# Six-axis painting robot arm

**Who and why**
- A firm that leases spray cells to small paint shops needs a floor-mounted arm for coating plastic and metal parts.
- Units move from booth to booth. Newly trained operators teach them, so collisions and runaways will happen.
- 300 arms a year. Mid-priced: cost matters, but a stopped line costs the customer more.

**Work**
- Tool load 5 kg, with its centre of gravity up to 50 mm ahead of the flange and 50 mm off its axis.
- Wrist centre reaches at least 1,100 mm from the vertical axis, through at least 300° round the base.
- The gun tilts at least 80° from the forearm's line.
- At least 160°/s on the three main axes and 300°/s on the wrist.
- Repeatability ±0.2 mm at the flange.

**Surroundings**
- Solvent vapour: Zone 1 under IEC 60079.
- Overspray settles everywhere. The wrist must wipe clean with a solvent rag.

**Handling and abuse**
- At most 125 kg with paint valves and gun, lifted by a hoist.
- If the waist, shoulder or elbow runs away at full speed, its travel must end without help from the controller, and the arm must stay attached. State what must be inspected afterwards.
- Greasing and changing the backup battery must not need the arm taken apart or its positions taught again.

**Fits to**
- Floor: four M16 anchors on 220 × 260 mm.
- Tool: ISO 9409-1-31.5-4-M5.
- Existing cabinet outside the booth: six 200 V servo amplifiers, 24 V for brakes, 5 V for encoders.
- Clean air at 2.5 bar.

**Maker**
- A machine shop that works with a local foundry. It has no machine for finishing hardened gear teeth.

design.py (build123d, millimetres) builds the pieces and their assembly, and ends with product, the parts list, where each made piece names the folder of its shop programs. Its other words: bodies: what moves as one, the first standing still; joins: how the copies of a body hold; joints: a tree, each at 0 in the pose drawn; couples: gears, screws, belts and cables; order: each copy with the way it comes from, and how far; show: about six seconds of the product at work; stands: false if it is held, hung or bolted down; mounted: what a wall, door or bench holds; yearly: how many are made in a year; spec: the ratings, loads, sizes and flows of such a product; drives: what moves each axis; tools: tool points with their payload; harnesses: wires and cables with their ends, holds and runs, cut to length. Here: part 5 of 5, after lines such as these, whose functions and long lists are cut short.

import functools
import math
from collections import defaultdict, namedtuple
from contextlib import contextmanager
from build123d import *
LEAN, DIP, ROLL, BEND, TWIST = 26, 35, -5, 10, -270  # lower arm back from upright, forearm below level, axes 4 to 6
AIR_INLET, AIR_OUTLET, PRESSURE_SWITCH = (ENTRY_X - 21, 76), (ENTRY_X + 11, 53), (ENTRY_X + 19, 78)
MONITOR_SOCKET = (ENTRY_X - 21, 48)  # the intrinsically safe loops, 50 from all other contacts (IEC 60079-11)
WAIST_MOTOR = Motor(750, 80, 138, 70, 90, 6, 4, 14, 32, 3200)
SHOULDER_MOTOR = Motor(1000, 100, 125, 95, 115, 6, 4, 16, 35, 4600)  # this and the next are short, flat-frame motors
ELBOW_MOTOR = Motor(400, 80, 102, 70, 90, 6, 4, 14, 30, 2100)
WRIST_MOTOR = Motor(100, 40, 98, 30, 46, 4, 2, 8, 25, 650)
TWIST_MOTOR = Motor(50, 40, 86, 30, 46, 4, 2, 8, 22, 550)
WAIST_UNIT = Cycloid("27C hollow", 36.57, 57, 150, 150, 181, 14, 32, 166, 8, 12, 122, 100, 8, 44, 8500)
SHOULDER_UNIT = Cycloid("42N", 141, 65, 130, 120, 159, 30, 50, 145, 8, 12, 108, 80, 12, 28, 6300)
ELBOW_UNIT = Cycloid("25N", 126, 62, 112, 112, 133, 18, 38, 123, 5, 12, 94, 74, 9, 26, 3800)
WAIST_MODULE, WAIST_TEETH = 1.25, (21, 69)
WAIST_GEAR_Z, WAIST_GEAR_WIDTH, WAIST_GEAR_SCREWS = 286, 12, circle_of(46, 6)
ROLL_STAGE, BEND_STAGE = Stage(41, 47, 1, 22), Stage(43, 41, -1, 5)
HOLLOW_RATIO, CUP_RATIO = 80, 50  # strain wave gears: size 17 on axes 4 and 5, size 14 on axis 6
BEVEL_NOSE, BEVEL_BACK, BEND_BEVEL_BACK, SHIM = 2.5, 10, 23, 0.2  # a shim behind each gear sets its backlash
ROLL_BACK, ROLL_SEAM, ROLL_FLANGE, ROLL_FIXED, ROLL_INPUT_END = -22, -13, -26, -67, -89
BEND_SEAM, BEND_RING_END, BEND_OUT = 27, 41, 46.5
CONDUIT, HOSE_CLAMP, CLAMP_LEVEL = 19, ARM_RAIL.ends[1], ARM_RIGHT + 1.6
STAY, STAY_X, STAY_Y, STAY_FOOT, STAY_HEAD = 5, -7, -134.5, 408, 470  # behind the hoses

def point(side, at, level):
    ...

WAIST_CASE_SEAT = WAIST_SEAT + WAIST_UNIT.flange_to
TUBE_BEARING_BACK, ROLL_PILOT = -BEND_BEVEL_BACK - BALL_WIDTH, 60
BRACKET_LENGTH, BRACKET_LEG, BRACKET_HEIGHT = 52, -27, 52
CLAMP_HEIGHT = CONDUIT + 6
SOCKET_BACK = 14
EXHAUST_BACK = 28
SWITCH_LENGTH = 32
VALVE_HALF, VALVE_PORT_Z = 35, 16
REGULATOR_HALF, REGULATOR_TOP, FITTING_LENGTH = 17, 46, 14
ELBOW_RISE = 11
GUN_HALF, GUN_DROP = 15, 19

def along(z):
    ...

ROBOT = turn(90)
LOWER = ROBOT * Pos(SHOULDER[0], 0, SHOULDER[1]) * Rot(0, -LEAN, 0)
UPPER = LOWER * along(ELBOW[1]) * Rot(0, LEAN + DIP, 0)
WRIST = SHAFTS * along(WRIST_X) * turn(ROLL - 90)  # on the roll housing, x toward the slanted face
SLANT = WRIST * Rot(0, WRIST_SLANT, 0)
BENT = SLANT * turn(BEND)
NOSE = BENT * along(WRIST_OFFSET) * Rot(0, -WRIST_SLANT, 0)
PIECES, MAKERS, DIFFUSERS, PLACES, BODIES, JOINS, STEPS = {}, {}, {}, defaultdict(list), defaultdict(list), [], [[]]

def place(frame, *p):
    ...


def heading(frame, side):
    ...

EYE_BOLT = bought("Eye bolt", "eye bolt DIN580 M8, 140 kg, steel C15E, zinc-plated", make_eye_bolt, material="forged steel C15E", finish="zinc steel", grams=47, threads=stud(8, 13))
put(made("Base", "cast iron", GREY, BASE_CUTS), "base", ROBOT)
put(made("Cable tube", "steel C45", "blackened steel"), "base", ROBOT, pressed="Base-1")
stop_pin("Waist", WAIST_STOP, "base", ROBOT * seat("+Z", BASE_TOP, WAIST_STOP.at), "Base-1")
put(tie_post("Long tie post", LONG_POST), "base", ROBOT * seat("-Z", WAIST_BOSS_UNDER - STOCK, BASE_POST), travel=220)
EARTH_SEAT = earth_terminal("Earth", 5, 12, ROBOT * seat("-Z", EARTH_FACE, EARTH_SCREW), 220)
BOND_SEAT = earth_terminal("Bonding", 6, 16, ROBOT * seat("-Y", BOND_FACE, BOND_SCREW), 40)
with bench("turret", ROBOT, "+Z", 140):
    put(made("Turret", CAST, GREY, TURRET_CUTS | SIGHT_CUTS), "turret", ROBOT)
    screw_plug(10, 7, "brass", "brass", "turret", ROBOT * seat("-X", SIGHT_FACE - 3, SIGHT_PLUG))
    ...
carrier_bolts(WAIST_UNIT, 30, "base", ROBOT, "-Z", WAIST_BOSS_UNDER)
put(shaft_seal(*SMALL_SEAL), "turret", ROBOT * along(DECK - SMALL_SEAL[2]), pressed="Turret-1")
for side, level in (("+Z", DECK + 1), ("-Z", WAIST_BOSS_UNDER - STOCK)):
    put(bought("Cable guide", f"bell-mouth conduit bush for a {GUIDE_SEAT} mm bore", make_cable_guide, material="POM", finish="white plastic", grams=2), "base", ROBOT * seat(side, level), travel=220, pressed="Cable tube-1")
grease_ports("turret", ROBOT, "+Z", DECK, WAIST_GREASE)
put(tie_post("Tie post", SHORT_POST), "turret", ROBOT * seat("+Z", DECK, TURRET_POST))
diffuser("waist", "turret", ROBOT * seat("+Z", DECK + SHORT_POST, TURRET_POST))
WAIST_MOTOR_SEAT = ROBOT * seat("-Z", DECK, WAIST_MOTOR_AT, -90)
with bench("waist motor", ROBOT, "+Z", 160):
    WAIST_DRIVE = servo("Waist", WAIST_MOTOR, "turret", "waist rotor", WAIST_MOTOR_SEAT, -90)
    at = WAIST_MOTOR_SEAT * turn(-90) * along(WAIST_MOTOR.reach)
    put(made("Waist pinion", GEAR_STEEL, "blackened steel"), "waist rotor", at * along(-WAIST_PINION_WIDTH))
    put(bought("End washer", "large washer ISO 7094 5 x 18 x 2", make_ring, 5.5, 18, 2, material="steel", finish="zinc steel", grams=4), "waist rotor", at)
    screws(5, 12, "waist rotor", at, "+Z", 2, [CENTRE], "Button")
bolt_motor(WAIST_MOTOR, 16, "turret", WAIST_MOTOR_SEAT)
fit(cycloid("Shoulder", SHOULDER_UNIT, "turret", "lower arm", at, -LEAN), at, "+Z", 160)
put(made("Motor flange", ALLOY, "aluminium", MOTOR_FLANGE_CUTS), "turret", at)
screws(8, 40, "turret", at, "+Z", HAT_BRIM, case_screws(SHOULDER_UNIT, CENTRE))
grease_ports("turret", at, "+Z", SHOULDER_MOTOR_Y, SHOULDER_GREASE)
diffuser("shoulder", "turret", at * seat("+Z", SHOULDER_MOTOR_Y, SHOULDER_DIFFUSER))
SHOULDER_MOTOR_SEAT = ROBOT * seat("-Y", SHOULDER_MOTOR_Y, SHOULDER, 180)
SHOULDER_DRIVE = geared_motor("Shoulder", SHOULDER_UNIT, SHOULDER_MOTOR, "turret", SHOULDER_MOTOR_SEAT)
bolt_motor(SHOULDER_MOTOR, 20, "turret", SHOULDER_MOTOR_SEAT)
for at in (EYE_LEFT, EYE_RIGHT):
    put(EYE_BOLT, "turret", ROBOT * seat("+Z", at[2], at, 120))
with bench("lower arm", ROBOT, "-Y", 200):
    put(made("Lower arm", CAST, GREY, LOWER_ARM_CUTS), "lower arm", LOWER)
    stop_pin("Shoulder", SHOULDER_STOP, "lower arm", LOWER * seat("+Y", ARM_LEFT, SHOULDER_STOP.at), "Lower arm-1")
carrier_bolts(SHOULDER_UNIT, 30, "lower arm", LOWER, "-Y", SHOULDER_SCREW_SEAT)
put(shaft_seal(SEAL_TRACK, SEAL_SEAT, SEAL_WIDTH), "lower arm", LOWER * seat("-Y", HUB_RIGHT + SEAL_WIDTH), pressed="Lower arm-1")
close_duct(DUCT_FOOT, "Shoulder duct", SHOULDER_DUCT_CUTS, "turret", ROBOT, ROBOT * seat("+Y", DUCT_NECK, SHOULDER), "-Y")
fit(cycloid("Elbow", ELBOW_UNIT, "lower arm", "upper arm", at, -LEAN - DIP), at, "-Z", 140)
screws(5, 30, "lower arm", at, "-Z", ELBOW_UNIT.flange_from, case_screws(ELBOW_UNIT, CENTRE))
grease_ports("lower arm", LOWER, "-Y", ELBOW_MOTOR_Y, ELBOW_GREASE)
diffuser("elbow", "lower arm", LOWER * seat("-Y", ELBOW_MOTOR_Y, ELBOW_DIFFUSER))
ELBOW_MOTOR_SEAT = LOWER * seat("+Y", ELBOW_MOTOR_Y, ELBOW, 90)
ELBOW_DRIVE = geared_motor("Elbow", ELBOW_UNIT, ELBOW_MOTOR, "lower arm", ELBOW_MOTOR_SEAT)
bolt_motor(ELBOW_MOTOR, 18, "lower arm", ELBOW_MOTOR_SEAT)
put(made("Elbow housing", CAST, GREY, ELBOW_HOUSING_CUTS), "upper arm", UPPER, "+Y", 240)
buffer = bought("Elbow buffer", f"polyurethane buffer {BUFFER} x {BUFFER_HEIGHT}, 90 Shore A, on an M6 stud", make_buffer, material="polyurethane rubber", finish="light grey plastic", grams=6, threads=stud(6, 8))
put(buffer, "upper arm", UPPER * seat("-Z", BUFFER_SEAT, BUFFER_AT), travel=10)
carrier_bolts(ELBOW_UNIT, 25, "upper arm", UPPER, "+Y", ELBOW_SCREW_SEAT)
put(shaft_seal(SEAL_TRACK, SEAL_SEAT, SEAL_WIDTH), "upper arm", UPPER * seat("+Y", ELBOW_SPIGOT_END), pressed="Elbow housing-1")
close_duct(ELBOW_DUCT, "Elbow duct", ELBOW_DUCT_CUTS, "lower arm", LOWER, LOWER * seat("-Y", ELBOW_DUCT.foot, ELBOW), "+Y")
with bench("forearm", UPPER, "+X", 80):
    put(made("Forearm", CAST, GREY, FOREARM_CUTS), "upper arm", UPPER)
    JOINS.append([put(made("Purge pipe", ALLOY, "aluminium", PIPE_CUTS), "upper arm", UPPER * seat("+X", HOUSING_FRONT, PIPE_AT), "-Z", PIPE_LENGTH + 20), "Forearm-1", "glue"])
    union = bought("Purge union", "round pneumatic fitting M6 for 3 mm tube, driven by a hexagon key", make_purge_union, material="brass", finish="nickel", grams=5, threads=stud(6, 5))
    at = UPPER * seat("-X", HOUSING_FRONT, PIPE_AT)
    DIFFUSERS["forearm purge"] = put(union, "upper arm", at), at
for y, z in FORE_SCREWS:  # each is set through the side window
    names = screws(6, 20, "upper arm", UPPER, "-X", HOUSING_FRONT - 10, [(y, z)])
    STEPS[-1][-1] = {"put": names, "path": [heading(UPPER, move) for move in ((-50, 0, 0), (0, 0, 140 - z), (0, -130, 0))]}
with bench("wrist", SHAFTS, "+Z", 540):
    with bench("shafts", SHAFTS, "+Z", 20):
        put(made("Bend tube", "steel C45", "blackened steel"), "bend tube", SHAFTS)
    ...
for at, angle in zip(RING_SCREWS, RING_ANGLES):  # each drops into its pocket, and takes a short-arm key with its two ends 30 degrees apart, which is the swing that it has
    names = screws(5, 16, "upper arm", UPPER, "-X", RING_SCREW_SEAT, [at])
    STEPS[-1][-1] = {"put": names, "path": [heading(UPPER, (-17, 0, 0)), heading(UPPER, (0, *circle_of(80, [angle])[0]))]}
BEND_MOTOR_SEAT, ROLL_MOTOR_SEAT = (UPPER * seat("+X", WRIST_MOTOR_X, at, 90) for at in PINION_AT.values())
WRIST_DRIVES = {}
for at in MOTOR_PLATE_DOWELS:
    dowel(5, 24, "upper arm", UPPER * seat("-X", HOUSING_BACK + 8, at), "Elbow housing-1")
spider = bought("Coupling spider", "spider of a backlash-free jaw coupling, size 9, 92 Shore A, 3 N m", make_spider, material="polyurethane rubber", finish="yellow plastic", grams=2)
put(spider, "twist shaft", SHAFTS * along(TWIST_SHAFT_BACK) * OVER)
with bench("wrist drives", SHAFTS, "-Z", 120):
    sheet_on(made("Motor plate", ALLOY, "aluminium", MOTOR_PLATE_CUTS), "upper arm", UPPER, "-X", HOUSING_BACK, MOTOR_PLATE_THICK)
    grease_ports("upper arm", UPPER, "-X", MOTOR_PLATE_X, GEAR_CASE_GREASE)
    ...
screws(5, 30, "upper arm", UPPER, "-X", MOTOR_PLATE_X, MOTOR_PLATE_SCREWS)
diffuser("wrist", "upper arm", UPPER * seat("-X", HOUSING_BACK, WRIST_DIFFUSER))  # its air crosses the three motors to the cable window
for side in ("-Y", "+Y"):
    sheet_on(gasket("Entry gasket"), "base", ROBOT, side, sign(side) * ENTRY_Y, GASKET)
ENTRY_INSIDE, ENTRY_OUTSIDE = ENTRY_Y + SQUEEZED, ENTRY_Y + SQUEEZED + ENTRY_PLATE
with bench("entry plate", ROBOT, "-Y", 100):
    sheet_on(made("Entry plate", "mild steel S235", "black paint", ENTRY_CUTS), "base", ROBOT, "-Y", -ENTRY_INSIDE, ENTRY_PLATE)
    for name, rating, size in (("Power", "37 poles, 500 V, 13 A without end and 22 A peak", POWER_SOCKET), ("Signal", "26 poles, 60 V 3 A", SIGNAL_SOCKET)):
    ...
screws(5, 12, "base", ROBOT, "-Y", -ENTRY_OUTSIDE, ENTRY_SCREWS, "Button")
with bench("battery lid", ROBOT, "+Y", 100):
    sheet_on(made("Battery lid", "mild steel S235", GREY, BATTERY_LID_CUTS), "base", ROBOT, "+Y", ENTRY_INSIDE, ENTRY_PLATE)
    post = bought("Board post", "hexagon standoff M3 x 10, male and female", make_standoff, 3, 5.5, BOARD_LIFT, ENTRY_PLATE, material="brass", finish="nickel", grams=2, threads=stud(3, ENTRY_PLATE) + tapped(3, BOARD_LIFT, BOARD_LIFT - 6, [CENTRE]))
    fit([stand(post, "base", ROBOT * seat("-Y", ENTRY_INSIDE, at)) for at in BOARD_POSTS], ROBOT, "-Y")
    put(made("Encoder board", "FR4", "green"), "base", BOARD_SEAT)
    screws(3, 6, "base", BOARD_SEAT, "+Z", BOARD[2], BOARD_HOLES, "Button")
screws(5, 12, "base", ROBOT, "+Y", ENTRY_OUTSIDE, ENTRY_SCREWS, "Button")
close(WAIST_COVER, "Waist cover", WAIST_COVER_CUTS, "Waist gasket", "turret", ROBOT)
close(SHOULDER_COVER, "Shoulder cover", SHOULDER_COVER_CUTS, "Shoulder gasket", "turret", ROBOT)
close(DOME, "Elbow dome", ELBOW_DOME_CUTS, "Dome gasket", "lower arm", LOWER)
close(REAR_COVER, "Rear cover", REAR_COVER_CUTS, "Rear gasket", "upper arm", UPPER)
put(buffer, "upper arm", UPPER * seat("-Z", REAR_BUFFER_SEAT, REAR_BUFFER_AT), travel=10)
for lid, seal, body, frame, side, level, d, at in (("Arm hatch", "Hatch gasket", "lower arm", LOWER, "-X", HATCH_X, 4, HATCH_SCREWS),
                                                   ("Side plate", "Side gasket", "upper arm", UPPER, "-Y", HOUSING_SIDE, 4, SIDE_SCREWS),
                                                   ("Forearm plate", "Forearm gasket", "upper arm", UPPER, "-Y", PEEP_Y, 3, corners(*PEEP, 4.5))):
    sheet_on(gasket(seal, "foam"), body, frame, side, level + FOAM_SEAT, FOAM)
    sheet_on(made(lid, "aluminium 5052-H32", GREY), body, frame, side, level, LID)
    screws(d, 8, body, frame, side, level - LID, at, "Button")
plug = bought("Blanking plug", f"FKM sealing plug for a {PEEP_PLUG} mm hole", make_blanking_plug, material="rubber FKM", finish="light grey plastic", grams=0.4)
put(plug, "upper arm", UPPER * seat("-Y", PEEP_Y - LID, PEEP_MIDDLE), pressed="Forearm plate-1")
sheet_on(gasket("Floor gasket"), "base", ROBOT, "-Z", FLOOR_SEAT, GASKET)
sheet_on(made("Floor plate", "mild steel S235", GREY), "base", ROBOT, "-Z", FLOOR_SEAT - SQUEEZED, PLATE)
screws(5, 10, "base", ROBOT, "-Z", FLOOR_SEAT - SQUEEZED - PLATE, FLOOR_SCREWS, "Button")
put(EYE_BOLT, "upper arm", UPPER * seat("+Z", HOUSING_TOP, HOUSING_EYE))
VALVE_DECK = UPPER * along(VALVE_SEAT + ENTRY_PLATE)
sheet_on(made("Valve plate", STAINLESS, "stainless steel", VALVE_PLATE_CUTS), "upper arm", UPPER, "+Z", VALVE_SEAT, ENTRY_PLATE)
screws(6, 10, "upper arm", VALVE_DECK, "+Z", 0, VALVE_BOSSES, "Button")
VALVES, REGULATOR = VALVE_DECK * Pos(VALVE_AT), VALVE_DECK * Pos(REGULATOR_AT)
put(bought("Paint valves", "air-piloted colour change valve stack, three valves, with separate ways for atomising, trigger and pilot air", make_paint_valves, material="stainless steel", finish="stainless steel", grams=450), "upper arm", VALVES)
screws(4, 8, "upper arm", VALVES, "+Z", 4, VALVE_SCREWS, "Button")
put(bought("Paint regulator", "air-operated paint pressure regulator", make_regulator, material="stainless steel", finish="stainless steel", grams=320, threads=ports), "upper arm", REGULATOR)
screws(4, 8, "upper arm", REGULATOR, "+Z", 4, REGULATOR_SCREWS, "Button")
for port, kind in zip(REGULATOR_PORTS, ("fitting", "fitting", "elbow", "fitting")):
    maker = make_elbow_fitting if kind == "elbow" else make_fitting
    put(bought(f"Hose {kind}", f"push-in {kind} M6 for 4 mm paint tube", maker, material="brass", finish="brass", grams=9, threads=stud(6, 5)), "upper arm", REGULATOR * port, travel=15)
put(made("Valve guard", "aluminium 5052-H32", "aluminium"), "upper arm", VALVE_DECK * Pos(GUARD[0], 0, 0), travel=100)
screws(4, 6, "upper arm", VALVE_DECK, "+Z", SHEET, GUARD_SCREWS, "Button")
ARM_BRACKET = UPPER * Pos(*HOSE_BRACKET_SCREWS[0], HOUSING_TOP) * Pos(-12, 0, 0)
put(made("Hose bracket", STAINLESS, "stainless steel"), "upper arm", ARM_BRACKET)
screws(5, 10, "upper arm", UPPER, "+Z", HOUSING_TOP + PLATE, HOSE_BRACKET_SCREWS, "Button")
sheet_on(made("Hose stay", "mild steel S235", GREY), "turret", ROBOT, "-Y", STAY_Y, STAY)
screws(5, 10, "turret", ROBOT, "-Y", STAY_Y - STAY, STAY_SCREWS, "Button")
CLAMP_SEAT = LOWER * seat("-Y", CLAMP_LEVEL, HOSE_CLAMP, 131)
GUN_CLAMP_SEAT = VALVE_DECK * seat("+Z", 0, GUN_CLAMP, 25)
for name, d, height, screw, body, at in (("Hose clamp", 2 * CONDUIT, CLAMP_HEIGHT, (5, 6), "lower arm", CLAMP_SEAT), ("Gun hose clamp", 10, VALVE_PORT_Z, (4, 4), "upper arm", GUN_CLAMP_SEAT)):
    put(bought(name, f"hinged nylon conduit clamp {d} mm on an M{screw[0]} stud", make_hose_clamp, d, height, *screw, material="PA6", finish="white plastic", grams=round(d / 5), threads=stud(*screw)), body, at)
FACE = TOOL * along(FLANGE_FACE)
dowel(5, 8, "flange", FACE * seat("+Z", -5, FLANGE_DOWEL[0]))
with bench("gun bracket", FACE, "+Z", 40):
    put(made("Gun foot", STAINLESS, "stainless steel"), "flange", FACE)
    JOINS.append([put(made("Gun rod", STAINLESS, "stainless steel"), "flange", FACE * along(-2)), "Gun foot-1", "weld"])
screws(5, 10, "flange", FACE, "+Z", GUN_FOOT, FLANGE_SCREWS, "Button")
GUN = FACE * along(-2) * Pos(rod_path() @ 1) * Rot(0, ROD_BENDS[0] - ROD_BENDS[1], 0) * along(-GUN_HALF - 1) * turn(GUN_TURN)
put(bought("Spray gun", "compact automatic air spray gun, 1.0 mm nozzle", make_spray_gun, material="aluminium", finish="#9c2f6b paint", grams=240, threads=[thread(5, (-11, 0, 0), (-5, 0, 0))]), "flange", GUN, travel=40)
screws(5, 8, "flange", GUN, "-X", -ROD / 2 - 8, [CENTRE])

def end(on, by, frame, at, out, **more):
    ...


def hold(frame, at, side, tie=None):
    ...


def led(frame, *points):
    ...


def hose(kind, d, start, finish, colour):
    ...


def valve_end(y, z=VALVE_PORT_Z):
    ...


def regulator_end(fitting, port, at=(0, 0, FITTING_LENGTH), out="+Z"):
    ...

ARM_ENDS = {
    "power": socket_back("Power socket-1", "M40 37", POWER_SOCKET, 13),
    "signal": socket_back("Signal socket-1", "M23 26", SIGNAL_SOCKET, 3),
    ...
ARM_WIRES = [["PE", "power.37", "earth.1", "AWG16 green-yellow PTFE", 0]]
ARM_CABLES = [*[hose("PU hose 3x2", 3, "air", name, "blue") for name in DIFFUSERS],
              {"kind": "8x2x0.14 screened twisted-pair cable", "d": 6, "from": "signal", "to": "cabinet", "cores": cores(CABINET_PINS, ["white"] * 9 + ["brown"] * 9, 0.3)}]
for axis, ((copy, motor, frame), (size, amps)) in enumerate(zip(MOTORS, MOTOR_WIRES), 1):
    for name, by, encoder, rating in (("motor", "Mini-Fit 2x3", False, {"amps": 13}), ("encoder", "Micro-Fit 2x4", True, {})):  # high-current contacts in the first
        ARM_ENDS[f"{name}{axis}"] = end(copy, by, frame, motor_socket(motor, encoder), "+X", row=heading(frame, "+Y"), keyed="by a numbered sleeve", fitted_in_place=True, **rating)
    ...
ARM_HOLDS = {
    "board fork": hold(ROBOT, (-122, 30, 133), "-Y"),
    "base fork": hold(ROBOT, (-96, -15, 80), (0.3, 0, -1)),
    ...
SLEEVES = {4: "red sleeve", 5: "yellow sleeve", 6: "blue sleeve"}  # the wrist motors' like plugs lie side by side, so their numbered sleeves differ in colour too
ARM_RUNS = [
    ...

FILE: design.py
    {"via": ["wrist fork", 150, *led(UPPER, (-95, 80, 140), (-110, 76, 172), (-111, 60, 186)), "encoder4"], "cover": SLEEVES[4]},
    {"via": ["wrist fork", 205, *led(UPPER, (-62, 72, 152), (-60, 20, 154), (-58, -26, 158), (-74, -41, 180)), "motor5"], "cover": SLEEVES[5]},
    {"via": ["wrist fork", 225, *led(UPPER, (-68, 72, 152), (-68, 10, 154), (-88, -20, 160), (-108, -28, 177)), "encoder5"], "cover": SLEEVES[5]},
    {"via": ["wrist fork", 150, *led(UPPER, (-68, 74, 156), (-74, 50, 172), (-86, 14, 178)), "motor6"], "cover": SLEEVES[6]},
    {"via": ["wrist fork", 180, *led(UPPER, (-72, 74, 154), (-78, 34, 160), (-102, 18, 176)), "encoder6"], "cover": SLEEVES[6]},
]

# A fitter dresses the outside hoses closely, for one booth's work; these hang in loops for the whole ranges, and bend hard at their ends
WAIST_LOOP = led(ROBOT, (-330, -500, 50), (-470, -290, 60), (-380, -150, 140), (-170, -165, 330))
SHOULDER_LOOP = led(ROBOT, (70, -200, 535), (150, -215, 585), (180, -160, 630), (120, -100, 665))
ELBOW_LOOP = led(ROBOT, (-90, -90, 790), (-135, -95, 880), (-145, -105, 980), (-120, -105, 1080), (-50, -75, 1160), (60, -30, 1135))
GUN_WAY = led(UPPER, (460, 32, 202), (494, 58, 172), (525, 66, 120), (548, 50, 55), (566, 0, 26), (578, -50, 50), (584, -62, 100), (592, -28, 140), (615, 15, 130), (655, 28, 100), (705, 35, 78))
HARNESSES = [
    # It is threaded and tied link by link, before each duct is screwed down; here it is laid at one step
    {"name": "Arm", "after": "@entry plate", "ends": ARM_ENDS, "holds": ARM_HOLDS, "runs": ARM_RUNS, "wires": ARM_WIRES, "cables": ARM_CABLES},
    {"name": "Purge monitor", "after": "@entry plate",  # it shares no plug, sleeve or tie with other circuits
     "ends": {"socket": end("Monitor socket-1", "solder", ROBOT, point("Y", MONITOR_SOCKET, SOCKET_BACK - ENTRY_OUTSIDE), "+Y", row=heading(ROBOT, "+Z"), pitch=2.4),
              "switch": end("Pressure switch-1", "lead", ROBOT, point("Y", PRESSURE_SWITCH, SWITCH_LENGTH - ENTRY_INSIDE), "+Y", row=heading(ROBOT, "+X"), pitch=3),
              "flow": end("Exhaust valve-1", "lead", ROBOT, point("Y", AIR_OUTLET, EXHAUST_BACK - ENTRY_OUTSIDE), "+Y", row=heading(ROBOT, "+X"), pitch=3)},
     "holds": {"fork": hold(ROBOT, point("Y", MONITOR_SOCKET, -66), "+Y")},
     "runs": [{"via": via, "cover": "blue sleeve"} for via in (["socket", 30, "fork"], ["fork", 72, *led(ROBOT, (-146, -48, 49)), "flow"], ["fork", 92, *led(ROBOT, (-142, -38, 64)), "switch"])],
     "wires": [[net, f"socket.{pin}", to, "AWG24 blue PTFE", 0.01] for pin, (net, to) in enumerate((("PURGE", "switch.1"), ("PURGE0", "switch.2"), ("FLOW", "flow.1"), ("FLOW0", "flow.2")), 1)]},
    {"name": "Bonding",  # goes on to the booth's earth bar
     "ends": {"base": end("Base-1", "ring M6", BOND_SEAT, (0, 0, 0), "-X", row=heading(BOND_SEAT, "+Z")), "booth": {"by": "open", "at": place(ROBOT, -170, -172, 4), "out": heading(ROBOT, "+X")}},
     "runs": [["base", 112, "booth"]], "wires": [["PE", "base.1", "booth.1", "4 mm2 green-yellow", 0]]},
    {"name": "Paint supply",  # two conduits, which hold the tubes for colours, solvent, dump and air
     "ends": {"booth": {"by": "open", "at": place(ROBOT, -80, -620, 24), "out": heading(ROBOT, (-1, 0.5, 0.2))},  # fixed to the booth's floor; the loop after it feeds the waist
              "valves": end("Paint valves-1", "fitting", VALVES, (-VALVE_HALF, -4, 22), "-X")},
     "holds": {"turret": hold(ROBOT, (STAY_X, STAY_Y - STAY - CONDUIT - 1, STAY_HEAD), (1, 0, 0.75), "Hose stay-1"), "arm": hold(CLAMP_SEAT, (0, 0, CLAMP_HEIGHT), "+X") | {"by": "Hose clamp-1"},
               "housing": hold(ARM_BRACKET, (26, BRACKET_LEG - 21, 24), "+X", "Hose bracket-1")},
     "runs": [{"via": ["booth", 1250, *WAIST_LOOP, "turret", 535, *SHOULDER_LOOP, "arm", 870, *ELBOW_LOOP, "housing", 122, "valves"], "cover": "white ties"}],
     "cables": [hose("corrugated hose", CONDUIT, "booth", "valves", "black")] * 2},
    {"name": "Gun hose",  # paint, atomising air and trigger air; each air has its own solenoid valve and regulator, outside the booth
     "ends": {"regulator": regulator_end("Hose fitting-2", 1), "air": valve_end(-14, 7), "trigger": valve_end(14, 7),
              "gun": end("Spray gun-1", "fitting", GUN, (GUN_DROP, 10, -GUN_HALF), (-0.8, 0.5, -0.6))},
     "holds": {"plate": hold(GUN_CLAMP_SEAT, (0, 0, VALVE_PORT_Z), "+X") | {"by": "Gun hose clamp-1"}},
     "runs": [["regulator", 26, "plate"], ["air", 158, *led(VALVE_DECK, (350, -23, 8), (398, -22, 8)), "plate"], ["trigger", 148, *led(VALVE_DECK, (350, 23, 8), (398, 22, 8)), "plate"],
              {"via": ["plate", 590, *GUN_WAY, "gun"], "cover": "black sleeve"}],  # smooth and antistatic, to be wiped or changed
     "cables": [hose("PTFE paint hose", 4, "regulator", "gun", "white")] + [hose("PU air hose", 4, port, "gun", "white") for port in ("air", "trigger")]},
]
for name, kind, colour, y, finish, length, through in (("Paint link", "PTFE", "white", 0, regulator_end("Hose fitting-1", 0), 54, []),
                                                       ("Dump link", "PTFE", "white", -14, regulator_end("Hose elbow-1", 2, (-FITTING_LENGTH, 0, ELBOW_RISE), "-X"), 74, []),
                                                       ("Pilot link", "PU", "black", 14, regulator_end("Hose fitting-3", 3), 160, [(335, 14, 35), (348, 8, 85), (378, 0, 92)])):
    HARNESSES.append({"name": name, "after": "Hose fitting-3", "ends": {"valves": valve_end(y), "regulator": finish},
                      "runs": [["valves", length, *led(VALVE_DECK, *through), "regulator"]], "cables": [hose(kind + " hose", 4, "valves", "regulator", colour)]})


# ======== Joints, gearing and drives
def hinge(name, on, moves, frame, side="+Z", limits=None, drawn=0):
    joint = {"name": name, "type": "hinge", "on": on, "moves": moves, "at": place(frame, 0, 0, 0), "axis": heading(frame, side)}
    return joint | ({"range": [v - drawn for v in limits]} if limits else {})


def couple(follows, drive, ratio, *between, unit=False):
    return {"follows": follows, "drive": drive, "ratio": ratio, "between": list(between)} | ({"unit": True} if unit else {})


def drive(joint, by, motor, ratio, speed, limits, efficiency=0.75, **more):
    """Torque from the motor's watts at 3,000 rpm, three times that at its peak; the reducer's limits cap both."""
    rated = motor.watts / (100 * math.pi) * ratio * efficiency
    return {"joint": joint, "by": by, "rated": round(min(rated, limits[0]), 1), "peak": round(min(3 * rated, limits[1]), 1), "speed": speed, "brake": True, **more}


WAIST_STAGE = WAIST_TEETH[1] / WAIST_TEETH[0]
ROLL_SPURS, BEND_SPURS = (stage.wheel / stage.pinion for stage in (ROLL_STAGE, BEND_STAGE))

JOINTS = [
    hinge("waist", "base", "turret", ROBOT * along(WAIST_CASE_SEAT), "+Z", (-170, 170)),
    hinge("shoulder", "turret", "lower arm", LOWER, "+Y", (-65, 120), -LEAN) | {"after": {"elbow": 150}},  # the controller keeps the folded arm off the base
    hinge("elbow", "lower arm", "upper arm", UPPER, "-Y", (-68, 92), -LEAN - DIP),
    hinge("roll", "upper arm", "roll housing", WRIST, "+Z", (-190, 190), ROLL),
    hinge("bend", "roll housing", "bend housing", SLANT, "+Z", (-180, 180), BEND),  # the axis is oblique, so this tilts the gun by up to 90
    hinge("twist", "bend housing", "flange", NOSE, "+Z", (-360, 360), TWIST),
    hinge("waist gear", "turret", "waist gear", ROBOT * along(WAIST_GEAR_Z)),
    hinge("waist rotor", "turret", "waist rotor", WAIST_MOTOR_SEAT, "-Z"),
    hinge("shoulder rotor", "turret", "shoulder rotor", SHOULDER_MOTOR_SEAT, "-Z"),
    hinge("elbow rotor", "lower arm", "elbow rotor", ELBOW_MOTOR_SEAT, "-Z"),
    hinge("roll tube", "upper arm", "roll tube", WRIST * along(ROLL_FIXED)),
    hinge("roll rotor", "upper arm", "roll rotor", ROLL_MOTOR_SEAT),
    hinge("bend input", "roll housing", "bend input", SLANT * along(BEND_SEAM)),
    hinge("bend tube", "roll housing", "bend tube", WRIST * along(TUBE_BEARING_BACK)),
    hinge("bend rotor", "upper arm", "bend rotor", BEND_MOTOR_SEAT),
    hinge("nose shaft", "bend housing", "nose shaft", NOSE * along(BEVEL_BACK)),
    hinge("idler", "bend housing", "idler", BENT * along(BEND_SEAM)),
    hinge("twist shaft", "roll housing", "twist shaft", WRIST * along(-BEVEL_BACK)),
]
# The wrist is a differential: the controller also turns the bend motor with roll, and the twist motor with roll and bend, one turn of the shaft for one of the joint
COUPLES = [
    couple("waist gear", "waist", -WAIST_UNIT.ratio, "Waist reducer input-1", "Waist reducer carrier-1", unit=True),
    couple("waist rotor", "waist gear", -WAIST_STAGE, "Waist pinion-1", "Waist gear-1"),
    couple("shoulder rotor", "shoulder", SHOULDER_UNIT.ratio, "Shoulder reducer input-1", "Shoulder reducer carrier-1", unit=True),
    couple("elbow rotor", "elbow", ELBOW_UNIT.ratio, "Elbow reducer input-1", "Elbow reducer carrier-1", unit=True),
    couple("roll tube", "roll", HOLLOW_RATIO + 1, "Roll reducer input-1", "Roll reducer housing-1", unit=True),  # the flexspline stands, and the ring turns
    couple("roll rotor", "roll tube", -ROLL_SPURS, "Roll pinion-1", "Roll gear-1"),
    couple("bend input", "bend", HOLLOW_RATIO + 1, "Bend reducer input-1", "Bend reducer output-1", unit=True),  # likewise
    couple("bend tube", "bend input", 1, "Bend bevel-1", "Bend bevel-2"),
    couple("bend rotor", "bend tube", -BEND_SPURS, "Bend pinion-1", "Bend gear-1"),
    couple("nose shaft", "twist", -CUP_RATIO, "Twist reducer input-1", "Twist reducer output-1", unit=True),
    couple("idler", "nose shaft", 1, "Twist bevel-3", "Twist bevel-4"),
    couple("twist shaft", "idler", 1, "Twist bevel-1", "Twist bevel-2"),
]
DRIVES = [
    drive("waist", WAIST_DRIVE, WAIST_MOTOR, WAIST_UNIT.ratio * WAIST_STAGE, 185, (265, 662), 0.8),
    drive("shoulder", SHOULDER_DRIVE, SHOULDER_MOTOR, SHOULDER_UNIT.ratio, 185, (412, 1029), 0.8),
    drive("elbow", ELBOW_DRIVE, ELBOW_MOTOR, ELBOW_UNIT.ratio, 185, (245, 612), 0.8),
    drive("roll", WRIST_DRIVES["roll"], WRIST_MOTOR, (HOLLOW_RATIO + 1) * ROLL_SPURS, 360, (22, 43), 0.6),
    drive("bend", WRIST_DRIVES["bend"], WRIST_MOTOR, (HOLLOW_RATIO + 1) * BEND_SPURS, 410, (15, 29), 0.6, **{"with": "roll"}),
    drive("twist", WRIST_DRIVES["twist"], TWIST_MOTOR, CUP_RATIO, 500, (5.4, 18), 0.62, **{"with": "roll"}),  # and with bend
]
SPRAY_POSES = [
    (1.2, 19, 44, 55, 38, 38, -34), (0.6, 1, 39, 48, 29, 30, -45), (0.6, -19, 44, 53, 22, 15, -49),
    (0.5, -15, 40, 71, 4, 36, -76), (0.6, 5, 37, 72, 9, 67, -85), (0.6, 21, 46, 88, 22, 88, -80),
    (0.7, 8, 60, 132, 89, 93, -62), (0.6, -14, 57, 124, 102, 111, -86), (0.6, -33, 69, 129, 139, 113, -79),
    (1.6, 0, 0, 0, 0, 0, 0),
]
SHOW = [{"move": {d["joint"]: angle for d, angle in zip(DRIVES, angles)}, "seconds": seconds} for seconds, *angles in SPRAY_POSES]


def copies(name):
    piece = MAKERS[name]()
    return [where * piece for where in PLACES[name]]


if __name__ == "__main__":
    assembly = Compound(children=[
        *copies("Base"),  # Base
        *copies("Cable tube"),  # Cable tube
        *copies("Waist stop"),  # Waist stop
        *copies("Turret"),  # Turret
        *copies("Waist gear"),  # Waist gear
        *copies("Waist pinion"),  # Waist pinion
        *copies("Motor flange"),  # Motor flange
        *copies("Lower arm"),  # Lower arm
        *copies("Shoulder stop"),  # Shoulder stop
        *copies("Shoulder duct gasket"),  # Shoulder duct gasket
        *copies("Shoulder duct"),  # Shoulder duct
        *copies("Elbow housing"),  # Elbow housing
        *copies("Elbow duct gasket"),  # Elbow duct gasket
        *copies("Elbow duct"),  # Elbow duct
        *copies("Forearm"),  # Forearm
        *copies("Purge pipe"),  # Purge pipe
        *copies("Bend tube"),  # Bend tube
        *copies("Bend bevel"),  # Bend bevel
        *copies("Roll hub"),  # Roll hub
        *copies("Hub ring"),  # Hub ring
        *copies("Twist shaft"),  # Twist shaft
        *copies("Twist bevel"),  # Twist bevel
        *copies("Roll housing"),  # Roll housing
        *copies("Wrist ring"),  # Wrist ring
        *copies("Pressure ring"),  # Pressure ring
        *copies("Roll tube"),  # Roll tube
        *copies("Roll gear"),  # Roll gear
        *copies("Bend gear"),  # Bend gear
        *copies("Idler shaft"),  # Idler shaft
        *copies("Bend housing"),  # Bend housing
        *copies("Tool flange"),  # Tool flange
        *copies("Seal cap"),  # Seal cap
        *copies("Spindle nut"),  # Spindle nut
        *copies("Wrist nose"),  # Wrist nose
        *copies("Nose shaft"),  # Nose shaft
        *copies("Bearing carrier"),  # Bearing carrier
        *copies("Motor plate"),  # Motor plate
        *copies("Bend pinion"),  # Bend pinion
        *copies("Roll pinion"),  # Roll pinion
        *copies("Entry gasket"),  # Entry gasket
        *copies("Entry plate"),  # Entry plate
        *copies("Battery lid"),  # Battery lid
        *copies("Encoder board"),  # Encoder board
        *copies("Waist gasket"),  # Waist gasket
        *copies("Waist cover"),  # Waist cover
        *copies("Shoulder gasket"),  # Shoulder gasket
        *copies("Shoulder cover"),  # Shoulder cover
        *copies("Dome gasket"),  # Dome gasket
        *copies("Elbow dome"),  # Elbow dome
        *copies("Rear gasket"),  # Rear gasket
        *copies("Rear cover"),  # Rear cover
        *copies("Hatch gasket"),  # Hatch gasket
        *copies("Arm hatch"),  # Arm hatch
        *copies("Side gasket"),  # Side gasket
        *copies("Side plate"),  # Side plate
        *copies("Forearm gasket"),  # Forearm gasket
        *copies("Forearm plate"),  # Forearm plate
        *copies("Floor gasket"),  # Floor gasket
        *copies("Floor plate"),  # Floor plate
        *copies("Valve plate"),  # Valve plate
        *copies("Valve guard"),  # Valve guard
        *copies("Hose bracket"),  # Hose bracket
        *copies("Hose stay"),  # Hose stay
        *copies("Gun foot"),  # Gun foot
        *copies("Gun rod"),  # Gun rod
        *copies("Waist stop pad"),  # Waist stop pad
        *copies("Long tie post"),  # Long tie post
        *copies("Earth lock washer"),  # Earth lock washer
        *copies("Earth screw"),  # Earth screw
        *copies("Bonding lock washer"),  # Bonding lock washer
        *copies("Bonding screw"),  # Bonding screw
        *copies("Screw plug M10"),  # Screw plug M10
        *copies("Waist reducer case"),  # Waist reducer case
        *copies("Waist reducer carrier"),  # Waist reducer carrier
        *copies("Waist reducer input"),  # Waist reducer input
        *copies("Washer M8"),  # Washer M8
        *copies("Shaft seal 28"),  # Shaft seal 28
        *copies("Cable guide"),  # Cable guide
        *copies("Grease nipple"),  # Grease nipple
        *copies("Tie post"),  # Tie post
        *copies("Purge diffuser"),  # Purge diffuser
        *copies("Waist motor"),  # Waist motor
        *copies("Waist rotor"),  # Waist rotor
        *copies("End washer"),  # End washer
        *copies("Shoulder reducer case"),  # Shoulder reducer case
        *copies("Shoulder reducer carrier"),  # Shoulder reducer carrier
        *copies("Shoulder motor"),  # Shoulder motor
        *copies("Shoulder rotor"),  # Shoulder rotor
        *copies("Shoulder reducer input"),  # Shoulder reducer input
        *copies("Eye bolt"),  # Eye bolt
        *copies("Shoulder stop pad"),  # Shoulder stop pad
        *copies("Shaft seal 80"),  # Shaft seal 80
        *copies("Wear sleeve 12"),  # Wear sleeve 12
        *copies("Fitted screw"),  # Fitted screw
        *copies("Elbow reducer case"),  # Elbow reducer case
        *copies("Elbow reducer carrier"),  # Elbow reducer carrier
        *copies("Elbow motor"),  # Elbow motor
        *copies("Elbow rotor"),  # Elbow rotor
        *copies("Elbow reducer input"),  # Elbow reducer input
        *copies("Elbow buffer"),  # Elbow buffer
        *copies("Purge union"),  # Purge union
        *copies("Needle cup"),  # Needle cup
        *copies("Needles"),  # Needles
        *copies("Bearing 6803 inner"),  # Bearing 6803 inner
        *copies("Bearing 6803 outer"),  # Bearing 6803 outer
        *copies("Shim 17"),  # Shim 17
        *copies("Bearing 688 inner"),  # Bearing 688 inner
        *copies("Bearing 688 outer"),  # Bearing 688 outer
        *copies("Shim 8"),  # Shim 8
        *copies("Key 2x2x6"),  # Key 2x2x6
        *copies("Wear sleeve 9"),  # Wear sleeve 9
        *copies("Roll reducer housing"),  # Roll reducer housing
        *copies("Roll reducer input"),  # Roll reducer input
        *copies("Roll reducer output"),  # Roll reducer output
        *copies("Roll seal 80"),  # Roll seal 80
        *copies("O-ring 72"),  # O-ring 72
        *copies("Clamp collar 30"),  # Clamp collar 30
        *copies("Bearing 6205 inner"),  # Bearing 6205 inner
        *copies("Bearing 6205 outer"),  # Bearing 6205 outer
        *copies("Coupling hub"),  # Coupling hub
        *copies("Bend reducer housing"),  # Bend reducer housing
        *copies("Bend reducer input"),  # Bend reducer input
        *copies("Bend reducer output"),  # Bend reducer output
        *copies("Shaft seal 59"),  # Shaft seal 59
        *copies("Dowel 4x10"),  # Dowel 4x10
        *copies("Crossed roller 25 inner"),  # Crossed roller 25 inner
        *copies("Crossed roller 25 outer"),  # Crossed roller 25 outer
        *copies("Dowel 3x8"),  # Dowel 3x8
        *copies("Twist reducer output"),  # Twist reducer output
        *copies("Twist reducer ring"),  # Twist reducer ring
        *copies("Twist reducer input"),  # Twist reducer input
        *copies("Flush nipple"),  # Flush nipple
        *copies("Screw plug M6"),  # Screw plug M6
        *copies("Roll housing plug 1"),  # Roll housing plug 1
        *copies("Roll housing plug 2"),  # Roll housing plug 2
        *copies("Bend housing plug 1"),  # Bend housing plug 1
        *copies("Bend housing plug 2"),  # Bend housing plug 2
        *copies("Bend housing plug 3"),  # Bend housing plug 3
        *copies("Bend housing plug 4"),  # Bend housing plug 4
        *copies("Bend housing plug 5"),  # Bend housing plug 5
        *copies("Bend housing plug 6"),  # Bend housing plug 6
        *copies("Bend housing plug 7"),  # Bend housing plug 7
        *copies("Wrist nose plug 1"),  # Wrist nose plug 1
        *copies("Wrist nose plug 2"),  # Wrist nose plug 2
        *copies("Dowel 5x24"),  # Dowel 5x24
        *copies("Coupling spider"),  # Coupling spider
        *copies("Wrist motor"),  # Wrist motor
        *copies("Wrist rotor"),  # Wrist rotor
        *copies("Clamp collar 12"),  # Clamp collar 12
        *copies("Twist motor"),  # Twist motor
        *copies("Twist rotor"),  # Twist rotor
        *copies("Power socket"),  # Power socket
        *copies("Signal socket"),  # Signal socket
        *copies("Air inlet"),  # Air inlet
        *copies("Exhaust valve"),  # Exhaust valve
        *copies("Pressure switch"),  # Pressure switch
        *copies("Monitor socket"),  # Monitor socket
        *copies("Board post"),  # Board post
        *copies("Blanking plug"),  # Blanking plug
        *copies("Paint valves"),  # Paint valves
        *copies("Paint regulator"),  # Paint regulator
        *copies("Hose fitting"),  # Hose fitting
        *copies("Hose elbow"),  # Hose elbow
        *copies("Hose clamp"),  # Hose clamp
        *copies("Gun hose clamp"),  # Gun hose clamp
        *copies("Dowel 5x8"),  # Dowel 5x8
        *copies("Spray gun"),  # Spray gun
        *copies("Button screw M3x6"),  # Button screw M3x6
        *copies("Button screw M3x8"),  # Button screw M3x8
        *copies("Button screw M4x6"),  # Button screw M4x6
        *copies("Button screw M4x8"),  # Button screw M4x8
        *copies("Button screw M5x10"),  # Button screw M5x10
        *copies("Button screw M5x12"),  # Button screw M5x12
        *copies("Button screw M6x10"),  # Button screw M6x10
        *copies("Button screw M6x8"),  # Button screw M6x8
        *copies("Cap screw M3x12"),  # Cap screw M3x12
        *copies("Cap screw M3x16"),  # Cap screw M3x16
        *copies("Cap screw M3x20"),  # Cap screw M3x20
        *copies("Cap screw M3x25"),  # Cap screw M3x25
        *copies("Cap screw M3x8"),  # Cap screw M3x8
        *copies("Cap screw M4x10"),  # Cap screw M4x10
        *copies("Cap screw M4x12"),  # Cap screw M4x12
        *copies("Cap screw M4x18"),  # Cap screw M4x18
        *copies("Cap screw M5x16"),  # Cap screw M5x16
        *copies("Cap screw M5x20"),  # Cap screw M5x20
        *copies("Cap screw M5x30"),  # Cap screw M5x30
        *copies("Cap screw M5x8"),  # Cap screw M5x8
        *copies("Cap screw M6x16"),  # Cap screw M6x16
        *copies("Cap screw M6x18"),  # Cap screw M6x18
        *copies("Cap screw M6x20"),  # Cap screw M6x20
        *copies("Cap screw M8x25"),  # Cap screw M8x25
        *copies("Cap screw M8x30"),  # Cap screw M8x30
        *copies("Cap screw M8x40"),  # Cap screw M8x40
        *copies("Set screw M3x4"),  # Set screw M3x4
        *copies("Set screw M4x4"),  # Set screw M4x4
        *copies("Set screw M4x6"),  # Set screw M4x6
        *copies("Set screw M4x8"),  # Set screw M4x8
    ])

product = {
    "name": "Six-axis painting robot",
    "yearly": 300,
    "pieces": PIECES,
    "bodies": dict(BODIES),
    "joins": JOINS,
    "joints": JOINTS,
    "couples": COUPLES,
    "drives": DRIVES,
    "tools": [{"on": "Tool flange-1", "at": place(FACE, 0, 0, 0), "payload_kg": 5}],
    "harnesses": HARNESSES,
    "order": STEPS[0],
    "show": SHOW,
    "stands": False,
    "mounted": ["Base-1"],
    "spec": {"grams": 112000,
             "mates": [["Tool flange-1", "PCD 31.5"], ["Base-1", "holes 220x260"]],
             "flows": [{"of": "air", "bar": 2.5, "in": place(ROBOT, AIR_INLET[0], -ENTRY_OUTSIDE - 16, AIR_INLET[1]), "out": place(ROBOT, AIR_OUTLET[0], -ENTRY_OUTSIDE - 10, AIR_OUTLET[1]), "bore": 3}]},
}
